# Cell culture flask, 175 cm² size, with screw cap

**Who needs it and why**
- Laboratories that grow cells attached to a flat surface need a sterile, single-use flask.
- It lies flat in an incubator, is viewed from below on an inverted microscope, and stands on end for filling.

**Growing and handling**
- Growth area: 175 cm², within 10%. Cells must attach, and sit no more than 5 mm above the microscope stage.
- Working fill: 30 to 40 mL. With 40 mL in it, a 10° tilt toward the mouth must not wet the neck.
- Standing: at least 500 mL below the neck, with marks no more than 50 mL apart.
- A straight pipette 14 mm across reaches the floor's rear corners.
- It pours empty.
- Writing space: at least 30 × 30 mm.

**Cap**
- Liquid-tight when shut; off in two turns or fewer.
- Can be loosened for gas exchange and still stay on. The filter version is a separate product.
- Survives tightening to 1.9 N·m.

**Size and loads**
- One flask: at most 220 × 140 × 65 mm and 150 g, empty, with cap.
- Five filled flasks stack within 280 mm, do not slide off, and keep their caps clear of each other.
- A thumb may press on the top with 20 N.
- If shut at room temperature and warmed to 37 °C, it must not leak, and must still sit flat, alone or stacked.

**Environment**
- 4 to 60 °C, humid; wiped outside with 70% ethanol.
- Sterilised by electron beam; never reused.
- No adhesive may touch the sample.

**Making**
- 2,000,000 a year.
- We are a moulder of plastic labware. Slides in our tools run only square to the direction in which the tool opens.
- We have no step of our own for surface treatment or sterilising.

# The design

**What the brief sets**

The flask has three working positions: flat, on end and tipped to pour. The loads are small. Four filled flasks on the lowest one weigh 4 × (0.135 + 0.040) kg × 9.81 = 7 N. The hard case is a shut flask that warms up. Air going from 295 to 310 K gains 0.05 bar and vapour adds more, while the swelling walls give some back. I take 0.06 bar as an estimate.

**1. An open tray with a flat lid**

A blow-moulded bottle is one piece, but its floor would vary in thickness and could be treated only through the neck. Two half-shells joined at mid-height would put the seam closer to the medium. I choose a deep tray with its neck moulded on, closed by a flat top. The growth floor stays open until the top is welded on, and the seam lies 41.7 mm above it. A separate neck would add a piece and a second wet seam.

**2. A floor that fills the footprint**

The floor is 117 mm wide inside and runs to x = 138 at the rear, with two shoulders narrowing toward the neck. That gives 172 cm² to the walls, or about 169 cm² truly flat inside the 0.8 mm root radius. The flange is 126 mm wide.

The floor is 2 mm thick on a 1.8 mm foot bead, so cells sit 3.8 mm above the stage and the window of a vented flask stays off the shelf. At 0.06 bar, plate formulas give a bow of 0.9 mm with clamped edges and 3.0 mm with free ones. I expect about 1.5 mm, inside the foot. At 1.5 mm thickness even the clamped figure becomes 2.1 mm, and the flask would rock on its window. A 6 mm break in the bead lets air in, so that the foot does not stick to a wet shelf.

**3. A ramp and a canted neck**

A plain front wall under the neck would hold back liquid until the flask was tipped almost to 90°. A 69° ramp leads up to the bore instead, and liquid runs out once the tilt passes that angle. The bore's lip is 18 mm above the floor. At a 10° tilt the space behind it holds over 80 mL, twice the fill.

The line from the mouth to the rear of the floor drops 34 mm in 188 mm, or 10°, so I cant the neck 11°. The bore is about 26 mm wide and 20 mm high where it enters the body. A 14 mm pipette can cross it at the 17° needed in plan to reach a rear corner.

**4. Getting the bore's core out**

Slides run only square to the pull, and the neck does not. With the tray level in its mould, the core would slide 11° off the neck's axis. With 0.5° of draft the bore's floor would then rise inward by 0.5°, and drops would stay in the neck.

So the tray lies 3.5° nose down in the mould. The rear wall has 4.5° of draft and keeps 1°. The core now slides 7.5° off the axis, and the bore's floor falls inward by 3°. The price is a neck about 3 mm thick underneath, against 1.6 mm walls. The neck's top would rise above the seam, so a 30° flat brings it down.

**5. A plug seal that also vents**

A liner would add a material that touches the sample. I use a hollow plug moulded in the cap, pressed into a conical seat of 8° a side, which is the taper the core needs anyway. The squeeze is 0.3 mm on 27 mm, a strain of 1.1%, which HDPE takes. A small bead under the cap's ceiling lands on the neck's rim as second seal and stop.

The thread is 32 mm with 3 mm pitch and two starts. Its 9.5 mm of overlap clears in 9.5 / 6 = 1.6 turns; one start would need 3.2. Its lead angle is about 3.5°, so friction holds the cap wherever it is left. The plug leaves the cone after 0.15 / tan 8° = 1.07 mm, or about 65° of turn. At a quarter turn the gap is 0.06 mm all round, about 5 mm², which moulding tolerances could close. At half a turn it is (3 − 1.07) × tan 8° = 0.27 mm, and 9.5 − 3 = 6.5 mm of thread still holds the cap.

**6. Standing and stacking**

The drafted rear wall would make the flask lean. Two ribs, 72 mm apart, fill the draft out to the flange's plane, so it stands upright.

The top carries a 3.5 mm rim with seven small rests inside it, 2 mm high. The next flask's foot sits on the rests, with 0.5 mm a side to the rim's wall, which stands 1.5 mm above them. A toe under each rib brings the rear of the foot out to the same fit. Each flask adds 49.5 mm to the stack.

The rests are there for a warmed, shut stack. Its floors and tops bow toward each other by an estimated 1.5 + 1.6 = 3.1 mm. With only the 1.8 mm foot between them, the upper flask would rise 1.3 mm off its foot and rock on the window below. Foot and rests together give 3.8 mm, which leaves 0.7 mm.

**7. A seam that keeps its melt**

The top's tongue is 1.4 mm wide in a 1.6 mm groove, which centres it. A 60° tip under the tongue melts as the top sinks 0.4 mm. The tip's section is 0.15 mm² and the free space in the groove 0.22 mm², so the melt has room to stay there. The stacking rim stands directly over the tongue and takes the welding horn.

**8. Materials**

- Tray and top: clear medical polystyrene. It is stiff, takes plasma treatment and welds to itself. Polycarbonate is tougher, but its heat resistance is wasted on a flask that is never autoclaved.
- Cap: HDPE, soft enough to seal against polystyrene and unharmed by ethanol.

**Making**

- **Tray:** injection moulded, parted at the flange's top. Split jaws form neck and thread, and a slide forms the bore. The ribs' upright faces would lock in the tilted cavity, so the main core reaches down behind them. Volume marks run out into the wall's draft, but their sides stand 3.5° off the pull, which makes one side of each a slight undercut. Those sides must be redrawn to follow the pull before the tool is cut, and their release is to be tested.
- **Top:** injection moulded in a two-plate tool, gated in its edge.
- **Cap:** injection moulded, gated on a pip in a shallow recess, flush with the top. The threaded core unscrews while eight notches in the skirt's edge hold the cap.
- **Called out:** plasma treatment of the floor, matt texture on the writing pad, and sterilising. The shop has no step for the first or the last, so outside firms have to be found for both.
- **Bought parts:** none.

**Assembly**

1. Plasma treat the open tray's floor.
2. Lower the top's tongue into the groove and weld ultrasonically.
3. Leak test through the neck.
4. Screw on the cap to a set torque.
5. Bag and sterilise.

**Check against the brief**

| Target | Verdict |
|---|---|
| 175 cm² within 10% | Met: 169 cm² flat, 4% under nominal |
| Cells attach | To be tested; depends on the plasma treatment |
| Cells within 5 mm of stage | Met: 3.8 mm |
| 40 mL at 10° | Met: room for over 80 mL |
| 500 mL standing, marks | Met: 600 mL stands 121 mm high, about 40 mm below the neck; marked in 25 mL steps |
| 14 mm pipette to rear corners | Met: even at 19° in plan it takes 14 / cos 19° + 29 × tan 19° = 25 mm of the bore's 26 mm |
| Pours empty | To be tested for the film left behind |
| Writing space 30 × 30 mm | Met: pad 43 × 39 mm, less a corner at the ramp |
| 220 × 140 × 65 mm | Met: 200 × 126 × 55 mm |
| 150 g | Met: 135 g |
| Five in 280 mm, caps clear | Met: 4 × 49.5 + 55 = 253 mm; caps 13 mm apart |
| Stack does not slide | Met when vented: the rim stands 1.5 mm above the foot's rests. Shut and warmed, all of it holds only if the foot stays down: to be tested |
| Off in two turns | Met: 1.6 |
| Loosened cap vents and stays on | Met at half a turn: 0.27 mm gap, 6.5 mm of thread engaged; gas exchange to be tested |
| Liquid-tight; 1.9 N·m | To be tested |
| 20 N thumb | To be tested; bow of 0.8 to 1.7 mm by plate formulas |
| Shut and warmed | Tightness, and sitting flat alone or stacked: to be tested. In a stack, an estimated 3.8 − 3.1 = 0.7 mm stays free between the windows |
| 4 to 60 °C, ethanol, electron beam | To be tested on both plastics |
| No adhesive | Met: welded |

The 0.7 mm left between the windows of a warmed, shut stack rests on estimated bows. So does the 1.8 − 1.5 = 0.3 mm under a single flask, whose floor would touch if its edges gave freely. Before release, both must be shown to sit flat; if they rock, floor and top must be made thicker.

Weak spots I accept:
- Venting is unfiltered, and no click marks the position.
- The thick underside of the neck cools more slowly than the walls.
- Polystyrene is brittle if dropped.

design.py (build123d, millimetres) builds the pieces and their assembly, and ends with product, the parts list, where each made piece names the folder of its shop programs. Its other words: bodies: what moves as one, the first standing still; joins: how the copies of a body hold; joints: a tree, each at 0 in the pose drawn; holds_by: the pair that keeps a setting, or hand, or load; stops: copies that meet at the end of a range; order: each copy with the way it comes from, and how far; show: about six seconds of the product at work; comes_out: pulls right out; yearly: how many are made in a year; spec: the ratings, loads, sizes and flows of such a product; fills: oil, gas, sand, potting or vacuum in a vessel, not drawn.

FILE: design.py
"""T175 cell culture flask: a tray with its canted neck, a flat top welded on, and a plug-seal screw cap."""
from math import cos, radians, sin, tan

from build123d import *


# Outline of the flange; x = 0 where the shoulders meet the sides
WIDTH, HEIGHT = 126, 51
FRONT_X, REAR_X = -25, 144
FRONT_WIDTH = 30
CORNER_R = 7.5

WALL = 1.6
PANEL = 2  # floor and top plate
WALL_DRAFT, REAR_DRAFT = 2.5, 4.5
MOULD_TILT = 3.5  # the tray lies nose down in its mould, as far as the rear wall's draft allows
DRAFT = 0.5  # rear ribs and bore
EDGE_DRAFT = 5  # flange, foot bead, toes, rests, groove and the collar's ends
INSIDE_R, ROOT_R = 0.8, 0.4

# Tray
FLANGE_H, FLANGE_OUT = 2.2, 1.1
FOOT_H, FOOT_W = 1.8, 1
FOOT_GAP = 6  # break in the foot bead against suction
RAMP_X, RAMP_ANGLE = -15, 69  # steep enough to reach the bore's raised floor, so that it pours empty
COLLAR_WIDTH = 37  # wedge above the neck's axis
RIB_PITCH, RIB_W = 72, 1.8
TOE_L, TOE_W = 2, 0.7  # under each rib; it meets the rim of the flask below
LABEL_FROM, LABEL_TO = 0.5, 44  # frosted pad, along the shoulder from its rear end
LABEL_PROUD, LABEL_BEVEL = 0.1, 70
TICK_ML, NOMINAL_ML = 25, 600
TICK_Z, TICK_LONG, TICK_SHORT, TICK_W, TICK_DRAFT = 28, 8, 5, 0.6, 1

# Top
PLATE_IN = 0.2
RIM_H, RIM_W, RIM_LEAD = 3.5, 2, 15
REST_H, REST_W, REST_PITCH = 2, 1.2, 58  # they carry the next foot clear of the window, even when both flasks bow
REST_IN, REST_L, NOSE_REST_L = 1.5, 3.5, 12  # from within the rim to past the foot bead

# Ultrasonic seam, flat all round; the top stands as welded, while its energy director keeps the tip that melts away
GROOVE_W, GROOVE_DEPTH = 1.6, 0.8  # in the middle of the flange
TONGUE_W, TONGUE_H = 1.4, 0.75  # it pilots the top; the melt rises beside it and stays in the groove
DIRECTOR_W, DIRECTOR_H, DIRECTOR_ANGLE = 0.6, 0.45, 60

# Neck, along its axis from the front wall; the thread is the maker's own, right hand
NECK_X, NECK_Z, NECK_TILT = -23.5, 32.2, 11
NECK_D, NECK_L, NECK_R = 30, 27.5, 1
NECK_INWARD = 10  # neck and bore run on so far, and the room trims them
ROOT_D, ROOT_RISE = 29, 2.8  # at that inner end; the underside rises with the bore's floor
LINE_W, LINE_PROUD = 0.4, 0.1  # fine seam along each side
ROOF_ANGLE, ROOF_WALL = 30, 1.4  # a flat takes the neck's top under the seam
BORE_D, SEAT_D, SEAT_DEPTH = 26.7, 26.6, 4  # the plug's conical seat leads into the bore
THREAD_D, PITCH, STARTS = 32, 3, 2
THREAD_START, THREAD_END, THREAD_RUNOUT = 2.5, 12, 1  # from the mouth

# Cap; depths from the neck's mouth
CAP_D, CAP_H, CAP_TOP, CAP_EDGE_R, CAP_DRAFT = 34.6, 21.5, 2.5, 2.5, 0.6
RECESS_D, RECESS_DEPTH = 24, 0.6
PIP_D, GATE_D = 2.6, 1.2
GRIP_RIBS, GRIP_R, GRIP_PROUD, GRIP_START = 80, 0.65, 0.25, 3
BAND_H, BAND_PROUD = 2, 0.3  # plain ring at the skirt's edge
SKIRT_D = 32.8  # inside the skirt's edge, clear of the thread
NOTCHES, NOTCH_W, NOTCH_H, NOTCH_DEPTH = 8, 3, 1, 0.5  # in that edge; they hold the cap while its core unscrews
PLUG_H, PLUG_WALL, PLUG_SEAL = 4.5, 0.9, 3.5  # full size as far as PLUG_SEAL, the rest leads in
PLUG_SQUEEZE, PLUG_LEAD = 0.3, 0.35  # squeeze on the diameter, lead-in a side
BEAD_H, BEAD_TIP, BEAD_W = 0.5, 0.4, 0.8  # second seal, on the neck's rim, and the cap's stop

FLOOR_Z = FOOT_H + PANEL
SEAM_Z = HEIGHT - RIM_H - PANEL
FLANGE_Z = SEAM_Z - FLANGE_H
SEAM_IN = (FLANGE_OUT + WALL) / 2
CORE_ANGLE = NECK_TILT - MOULD_TILT  # the bore's core slides square to the mould, so far off the neck's axis
NECK_AXIS = Vector(-cos(radians(NECK_TILT)), 0, sin(radians(NECK_TILT)))
NECK = Plane((NECK_X, 0, NECK_Z), x_dir=(0, -1, 0), z_dir=NECK_AXIS)
MOUTH = NECK.offset(NECK_L)
RAMP = Plane((RAMP_X, 0, FOOT_H), z_dir=(sin(radians(RAMP_ANGLE)), 0, cos(radians(RAMP_ANGLE))))
ROOF = Plane((FRONT_X, 0, SEAM_Z), z_dir=(sin(radians(ROOF_ANGLE)), 0, cos(radians(ROOF_ANGLE))))


def lean(length, angle):
    return length * tan(radians(angle))


def wall_inset(z, draft=WALL_DRAFT):
    """How far the outside of a wall lies inside the flange's edge at height z."""
    return FLANGE_OUT + lean(SEAM_Z - z, draft)


def seat_radius(depth):
    return SEAT_D / 2 + lean(SEAT_DEPTH - depth, CORE_ANGLE + DRAFT)


def outline(inset, z, rear_x=REAR_X):
    """The flask's plan at height z, set in by inset."""
    half = [(FRONT_X, FRONT_WIDTH / 2), (0, WIDTH / 2), (rear_x, WIDTH / 2)]
    with BuildSketch(Plane.XY.offset(z)) as plan:
        Polygon(*[(x, -y) for x, y in half], *reversed(half), align=None)
        fillet(plan.vertices(), CORNER_R)
        offset(amount=-inset)
    return plan.sketch


def wall_outline(depth, z):
    """The plan at height z, depth inside the outside of the walls."""
    return outline(wall_inset(z) + depth, z, REAR_X + wall_inset(z) - wall_inset(z, REAR_DRAFT))


def prism(inset, z_from, z_to, draft=WALL_DRAFT):
    """The outline, set in by inset at z_from, and narrowing toward z_to."""
    with BuildPart() as body:
        extrude(outline(inset, z_from), abs(z_to - z_from), dir=(0, 0, z_to - z_from), taper=draft)
    return body.part


def ridge(width, z, height, draft):
    """A drafted ring along the seam, hanging from z."""
    tip = width - 2 * lean(height, draft)
    return prism(SEAM_IN - width / 2, z, z - height, draft) - prism(SEAM_IN + tip / 2, z - height, z, draft)


def hull(depth, bottom, top):
    """All that lies deeper than depth inside the walls and ramp."""
    with BuildPart() as body:
        loft([wall_outline(depth, bottom), wall_outline(depth, top)], ruled=True)
        split(bisect_by=RAMP.offset(depth))
    return body.part


def room():
    """The inside of the flask."""
    with BuildPart() as inside:
        add(hull(WALL, FLOOR_Z, SEAM_Z))
        floor, ramp = inside.faces().sort_by(Axis.Z)[0], inside.faces().filter_by(RAMP)[0]
        fillet({*floor.edges(), *ramp.edges()}, INSIDE_R)
    return inside.part


def bore():
    """Seat and bore; its floor falls gently to the ramp, and its roof passes under the seam."""
    seat, length = MOUTH.offset(-SEAT_DEPTH), NECK_L + NECK_INWARD - SEAT_DEPTH
    with BuildPart() as pin:
        with BuildSketch(MOUTH):
            Circle(seat_radius(0))
        with BuildSketch(seat):
            Circle(SEAT_D / 2)
        with BuildSketch(seat.offset(-length)), Locations((0, lean(length, CORE_ANGLE))):
            Circle(SEAT_D / 2 - lean(length, DRAFT))
        loft(ruled=True)
        with BuildSketch(seat):
            Circle(NECK_D)
            Circle(BORE_D / 2, mode=Mode.SUBTRACT)
        extrude(amount=-length, mode=Mode.SUBTRACT)
        split(bisect_by=ROOF.offset(-ROOF_WALL), keep=Keep.BOTTOM)
    return pin.part


def above_seam():
    """All that lies over both the seam and the neck's flat."""
    with BuildPart() as space:
        with Locations((0, 0, SEAM_Z)):
            Box(3 * REAR_X, 2 * WIDTH, 2 * HEIGHT, align=(Align.CENTER, Align.CENTER, Align.MIN))
        split(bisect_by=ROOF)
    return space.part


def shank(proud=0):
    """The neck's outside, behind the thread."""
    with BuildPart() as body:
        with BuildSketch(MOUTH.offset(-THREAD_END - THREAD_RUNOUT)):
            Circle(NECK_D / 2 + proud)
        with BuildSketch(NECK.offset(-NECK_INWARD)), Locations((0, ROOT_RISE)):
            Circle(ROOT_D / 2 + proud)
        loft(ruled=True)
    return body.part


def with_shank(wall):
    """The wall, with the shank blended into it."""
    with BuildPart() as body:
        add(wall)
        neck = add(shank())
        fillet(new_edges(neck, wall, combined=body.part), NECK_R)
    return body.part


def make_tray():
    r, crest, over = NECK_D / 2, THREAD_D / 2, HEIGHT
    with BuildPart() as tray:
        # Walls, ramp and collar, with the neck's root
        add(with_shank(hull(0, 0, over)))
        with BuildPart():
            with BuildSketch(NECK):
                Trapezoid(COLLAR_WIDTH + 2 * lean(NECK_D, EDGE_DRAFT), NECK_D, 90 + EDGE_DRAFT, align=(Align.CENTER, Align.MIN))
            extrude(amount=NECK_INWARD, both=True)
            add(with_shank(prism(wall_inset(0, -WALL_DRAFT), 0, over)), mode=Mode.INTERSECT)

        # Thread, drawn plain, side lines and flange
        with BuildSketch(Plane(MOUTH.origin, x_dir=MOUTH.y_dir, z_dir=MOUTH.x_dir)):
            Polygon((0, 0), (0, -THREAD_END - THREAD_RUNOUT), (r, -THREAD_END - THREAD_RUNOUT), (crest, -THREAD_END),
                    (crest, -THREAD_START), (r, -THREAD_START + THREAD_RUNOUT), (r, 0), align=None)
        revolve(axis=Axis(NECK.origin, NECK_AXIS))
        with BuildPart():
            with BuildSketch(NECK):
                Rectangle(THREAD_D, LINE_W)
            extrude(amount=NECK_L, both=True)
            add(shank(LINE_PROUD), mode=Mode.INTERSECT)
        add(prism(0, SEAM_Z, FLANGE_Z, EDGE_DRAFT))

        # Foot bead
        with BuildPart(mode=Mode.SUBTRACT) as hollow:
            extrude(wall_outline(FOOT_W, 0), FOOT_H, dir=(0, 0, 1), taper=EDGE_DRAFT)
            split(bisect_by=Plane.YZ.rotated((0, EDGE_DRAFT, 0)).offset(RAMP_X + lean(FOOT_H, 90 - RAMP_ANGLE) + FOOT_W))
            fillet(hollow.faces().sort_by(Axis.Z)[-1].edges(), ROOT_R)
        with BuildSketch(Plane.YZ.offset(REAR_X)):
            Trapezoid(FOOT_GAP, FOOT_H / 2, 90 - EDGE_DRAFT, align=(Align.CENTER, Align.MIN))
        extrude(amount=-CORNER_R, mode=Mode.SUBTRACT)

        # Frosted writing pad on the near shoulder, from the flange down to the floor
        shoulder = tray.faces().filter_by(lambda f: f.normal_at().X < 0 and f.normal_at().Y < -0.1).sort_by(SortBy.AREA)[-1]
        corner = shoulder.vertices().group_by(Axis.Z)[-1].sort_by(Axis.X)[-1]
        with BuildPart():
            with BuildSketch(Plane(corner, x_dir=(-FRONT_X, (FRONT_WIDTH - WIDTH) / 2, 0), z_dir=shoulder.normal_at())):
                with Locations((-LABEL_FROM, FLANGE_H / 2)):
                    Rectangle(LABEL_TO - LABEL_FROM, FLANGE_Z + FLANGE_H / 2 - FLOOR_Z, align=Align.MAX)
            extrude(amount=LABEL_PROUD, taper=LABEL_BEVEL)
            split(bisect_by=RAMP.offset(LABEL_FROM))

        # Ribs fill out the rear wall's draft, so that the flask stands upright; their toes place it in a stack
        ribs = [side * RIB_PITCH / 2 for side in (-1, 1)]
        with BuildSketch(Plane.YZ.offset(REAR_X)), Locations([(y, FOOT_H) for y in ribs]):
            Trapezoid(RIB_W, SEAM_Z - FOOT_H, 90 + DRAFT, align=(Align.CENTER, Align.MIN))
        extrude(amount=-wall_inset(0, REAR_DRAFT))
        with BuildSketch(Plane.XY), Locations([(REAR_X - wall_inset(0), y) for y in ribs]):
            Rectangle(TOE_L, TOE_W, align=(Align.MAX, Align.CENTER))
        extrude(amount=FOOT_H, taper=-EDGE_DRAFT)

        # Room, bore and weld groove
        for space in (above_seam(), room(), bore(), ridge(GROOVE_W, SEAM_Z, GROOVE_DEPTH, EDGE_DRAFT)):
            add(space, mode=Mode.SUBTRACT)

        # Volume scale, read with the flask standing on its rear wall; each tick runs out into the wall's draft
        middle = (FLOOR_Z + SEAM_Z) / 2
        step = 1000 * TICK_ML / ((WIDTH - 2 * (wall_inset(middle) + WALL)) * (SEAM_Z - FLOOR_Z))
        empty_x = REAR_X - wall_inset(middle, REAR_DRAFT) - WALL
        for first, length in ((1, TICK_SHORT), (2, TICK_LONG)):
            foot = TICK_Z - length / 2
            with BuildSketch(Pos(empty_x, wall_inset(foot) - WIDTH / 2, foot) * Rot(90 + TICK_DRAFT, 0, 0)):
                with Locations([(-k * step, 0) for k in range(first, NOMINAL_ML // TICK_ML + 1, 2)]):
                    Rectangle(TICK_W, length, align=(Align.CENTER, Align.MIN))
            extrude(amount=WALL, mode=Mode.SUBTRACT)
    return tray.part


def make_top():
    with BuildPart() as top:
        # Plate and stacking rim
        add(prism(PLATE_IN, SEAM_Z, HEIGHT))
        with BuildPart(mode=Mode.SUBTRACT) as well:
            add(prism(PLATE_IN + RIM_W, HEIGHT, HEIGHT - RIM_H, RIM_LEAD))
            fillet(well.faces().sort_by(Axis.Z)[0].edges(), ROOT_R)

        # Rests for the next flask's foot, three along each side and one at the front
        with BuildSketch(Plane.XY.offset(HEIGHT - RIM_H)):
            with Locations([(REAR_X / 2 + k * REST_PITCH, side * (WIDTH / 2 - REST_IN - REST_L / 2)) for k in (-1, 0, 1) for side in (-1, 1)]):
                Rectangle(REST_W, REST_L)
            with Locations((FRONT_X + REST_IN, 0)):
                Rectangle(NOSE_REST_L, REST_W, align=(Align.MIN, Align.CENTER))
        extrude(amount=REST_H, taper=EDGE_DRAFT)

        # Tongue and energy director, under the rim on which the horn bears
        add(ridge(TONGUE_W, SEAM_Z, TONGUE_H, EDGE_DRAFT))
        add(ridge(DIRECTOR_W, SEAM_Z - TONGUE_H, DIRECTOR_H, DIRECTOR_ANGLE / 2))
    return top.part


def make_cap():
    """The neck's mouth lies at z = 0, and the cap opens toward -z."""
    edge_z, floor_z, grip_z = CAP_TOP - CAP_H, CAP_TOP - RECESS_DEPTH, CAP_TOP - GRIP_START
    band_z = edge_z + BAND_H
    side_r = CAP_D / 2 + lean(CAP_H - BAND_H, CAP_DRAFT)
    bead_r = (seat_radius(0) + NECK_D / 2) / 2
    seal_r = seat_radius(PLUG_SEAL) + PLUG_SQUEEZE / 2
    plug_in = seal_r - PLUG_WALL
    with BuildPart() as rib:
        with BuildSketch(Plane.XZ) as half:
            Polygon((0, grip_z), (0, band_z), (GRIP_R + lean(grip_z - band_z, CAP_DRAFT), band_z), (GRIP_R, grip_z), align=None)
            fillet(half.vertices().group_by(Axis.Y)[-1].sort_by(Axis.X)[-1], ROOT_R)
        revolve(axis=Axis.Z)
    with BuildPart() as cap:
        with BuildSketch(Plane.XZ) as section:
            Polygon((0, BEAD_H), (plug_in - lean(PLUG_H, CAP_DRAFT), BEAD_H), (plug_in, -PLUG_H),  # plug
                    (seal_r - PLUG_LEAD, -PLUG_H), (seal_r, -PLUG_SEAL), (seal_r + lean(PLUG_SEAL + BEAD_H, CAP_DRAFT), BEAD_H),
                    (bead_r - BEAD_W / 2, BEAD_H), (bead_r - BEAD_TIP / 2, 0), (bead_r + BEAD_TIP / 2, 0), (bead_r + BEAD_W / 2, BEAD_H),  # bead
                    (THREAD_D / 2, BEAD_H), (THREAD_D / 2, -THREAD_END),  # thread
                    (SKIRT_D / 2 - lean(-edge_z - THREAD_END, CAP_DRAFT), -THREAD_END - ROOT_R), (SKIRT_D / 2, edge_z),
                    (side_r + BAND_PROUD + lean(BAND_H, CAP_DRAFT), edge_z), (side_r + BAND_PROUD, band_z),  # band
                    (side_r, band_z), (CAP_D / 2, CAP_TOP),
                    (RECESS_D / 2, CAP_TOP), (RECESS_D / 2 - RECESS_DEPTH / 2, floor_z),  # recess and pip
                    (PIP_D / 2, floor_z), (GATE_D / 2, CAP_TOP), (0, CAP_TOP), align=None)
            fillet(section.vertices().group_by(Axis.Y)[-1].sort_by(Axis.X)[-1], CAP_EDGE_R)
            ceiling = section.vertices().filter_by_position(Axis.Y, BEAD_H, BEAD_H).sort_by(Axis.X)
            fillet([ceiling[1], ceiling[2], ceiling[-1]], ROOT_R)
        revolve(axis=Axis.Z)
        with PolarLocations(CAP_D / 2 + lean(GRIP_START, CAP_DRAFT) + GRIP_PROUD - GRIP_R, GRIP_RIBS):
            add(rib.part)
        with BuildSketch(Plane.XY.offset(edge_z)), PolarLocations(SKIRT_D / 2, NOTCHES):
            Rectangle(2 * NOTCH_DEPTH, NOTCH_W)
        extrude(amount=NOTCH_H, taper=EDGE_DRAFT, mode=Mode.SUBTRACT)
    return cap.part


if __name__ == "__main__":
    assembly = Compound(children=[
        Location((0, 0, 0)) * make_tray(),  # Tray-1
        Location((0, 0, 0)) * make_top(),  # Top-1
        Location(MOUTH) * make_cap(),  # Cap-1
    ])

THREAD = {"d": THREAD_D, "pitch": PITCH, "starts": STARTS}
NECK_THREAD = {"male": True, **THREAD, "from": list(MOUTH.offset(-THREAD_START).origin), "to": list(MOUTH.offset(-THREAD_END).origin)}
CAP_THREAD = {"male": False, **THREAD, "from": [0, 0, -THREAD_END], "to": [0, 0, 0]}
SURFACES = {  # of the tray; the shop has no step for either, so they are called out
    "floor": "plasma treated inside before the weld, to a water contact angle of 55 to 65 degrees, so that cells attach",
    "writing pad": "matt, from a VDI 30 texture in the cavity"}
PLUG_FREE, VENT, OFF = 65, 90, 720  # degrees from shut: the plug leaves its seat; it vents; the cap is clear of the thread
CAP_GRIP = list(MOUTH.from_local_coords((CAP_D / 2 + GRIP_PROUD, 0, CAP_TOP - CAP_H / 2)))
EDGE_GRIP = [REAR_X / 2.5, PLATE_IN - WIDTH / 2, SEAM_Z + PANEL / 2]  # held across its width
STACK_FOOT = [REAR_X / 2, WIDTH / 2 - wall_inset(0) - FOOT_W / 2, HEIGHT - RIM_H + REST_H]  # on the middle rest
CAP_ACT = {"joint": "cap", "grip": "Cap-1", "at": CAP_GRIP, "hold": "Tray-1", "by": [["Cap-1", "Tray-1"]], "source": "worked"}
BODY_ACT = {"grip": "Top-1", "at": EDGE_GRIP, "by": ["weight"], "source": "worked"}
EMPTY, FILLED = 1.3, 1.65  # weight, N
OPENING = [[0, 0], [3, 550], [10, 380], [PLUG_FREE, 10], [VENT, 5]]  # N mm: off the bead, the plug eases out of its cone, the plug is free

product = {
    "name": "T175 cell culture flask with plug-seal cap",
    "yearly": 2000000,
    "pieces": {
        "Tray": {"folder": "tray", "material": "PS medical", "finish": "clear", "threads": [NECK_THREAD]},
        "Top": {"folder": "top", "material": "PS medical", "finish": "clear"},
        "Cap": {"folder": "cap", "material": "HDPE", "finish": "#f2740f plastic", "threads": [CAP_THREAD]},
    },
    "bodies": {"flask": ["Tray-1", "Top-1"], "cap": ["Cap-1"]},
    "joins": [["Top-1", "Tray-1", "weld"]],  # ultrasonic
    "joints": [{"name": "cap", "type": "screw", "on": "flask", "moves": "cap", "at": list(MOUTH.origin), "axis": list(NECK_AXIS),
                "pitch": STARTS * PITCH, "range": [0, OFF], "comes_out": True, "holds_by": ["Cap-1", "Tray-1"]}],
    "stops": [{"joint": "cap", "at": 0, "between": ["Cap-1", "Tray-1"]}],
    "order": [{"put": ["Tray-1"]},
              {"put": ["Top-1"], "from": [0, 0, 1], "travel": 20},
              {"put": ["Cap-1"], "from": list(NECK_AXIS), "travel": 25}],  # it is screwed on
    "show": [{"move": {"cap": VENT}, "seconds": 1}, {"move": {"cap": OFF}, "seconds": 2.5}, {"move": {"cap": 0}, "seconds": 2.5}],
    "fills": [{"in": "Tray-1", "of": "water", "litres": 0.035}],
    "spec": {
        "size": [200, WIDTH, 55], "grams": 135,  # empty
        "mates": [],  # neck, cap and stacking rim have the maker's own sizes
        "surfaces": SURFACES, "sterile": "electron beam, in its bag",  # after the leak test, outside the shop
        "wetted": ["Tray-1", "Top-1", "Cap-1"], "meets": ["water", "ethanol"], "range_c": [4, 60],  # ethanol only wipes the outside
        "loads": [{"on": "Top-1", "newtons": 7, "way": [0, 0, -1], "at": STACK_FOOT},  # four filled flasks stand inside the rim
                  {"on": "Top-1", "newtons": 20, "way": [0, 0, -1], "at": [REAR_X / 2, 0, HEIGHT - RIM_H]},  # a thumb on the window
                  {"on": "Cap-1", "newtons": 50, "way": [0, 1, 0], "at": CAP_GRIP},  # a hand pushing the cap aside
                  {"joint": "cap", "newton_metres": 1.9},  # the most that such a cap is tightened with
                  {"in": "Tray-1", "bar": 0.06}],  # shut at room temperature and warmed to 37 C, with vapour and swelling; in the incubator it is vented
        "flows": [{"of": "air", "in": [REAR_X / 2, 0, HEIGHT / 2], "out": list(MOUTH.from_local_coords((CAP_D / 2, 0, -CAP_H))),
                   "open": {"cap": OFF}, "shut": {"cap": 0}}],
        "acts": [  # lifts and the pipette run in mm, the others in degrees
            {"act": "lift", "mate": "bench", **BODY_ACT, "from": 0, "to": 50, "curve": [[0, 0], [1, EMPTY], [50, EMPTY]]},
            {"act": "stand on the rear wall", "mate": "bench", **BODY_ACT, "from": 0, "to": 90, "curve": [[0, 0], [1, 1], [45, 0.6], [70, 0], [90, -0.3]]},
            {"act": "screw cap open", **CAP_ACT, "from": 0, "to": OFF, "curve": [*OPENING, [OFF, 5]]},
            {"act": "hold for the pipette", "mate": "serological pipette", **BODY_ACT, "from": 0, "to": 190, "curve": [[0, FILLED], [190, FILLED]]},
            {"act": "pour", "mate": "waste beaker", **BODY_ACT, "from": 0, "to": 80, "curve": [[0, FILLED], [RAMP_ANGLE, FILLED], [80, EMPTY]]},
            {"act": "screw cap close", **CAP_ACT, "from": OFF, "to": 0, "curve": [[OFF, 5], [PLUG_FREE, 10], [10, 440], [0, 1000]]},
            {"act": "screw cap open to vent", **CAP_ACT, "from": 0, "to": VENT, "curve": OPENING},
            {"act": "lift off the stack", "mate": "flask below", **BODY_ACT, "from": 0, "to": 10, "curve": [[0, 0], [RIM_H - REST_H, FILLED], [10, FILLED]]},
        ],
    },
}
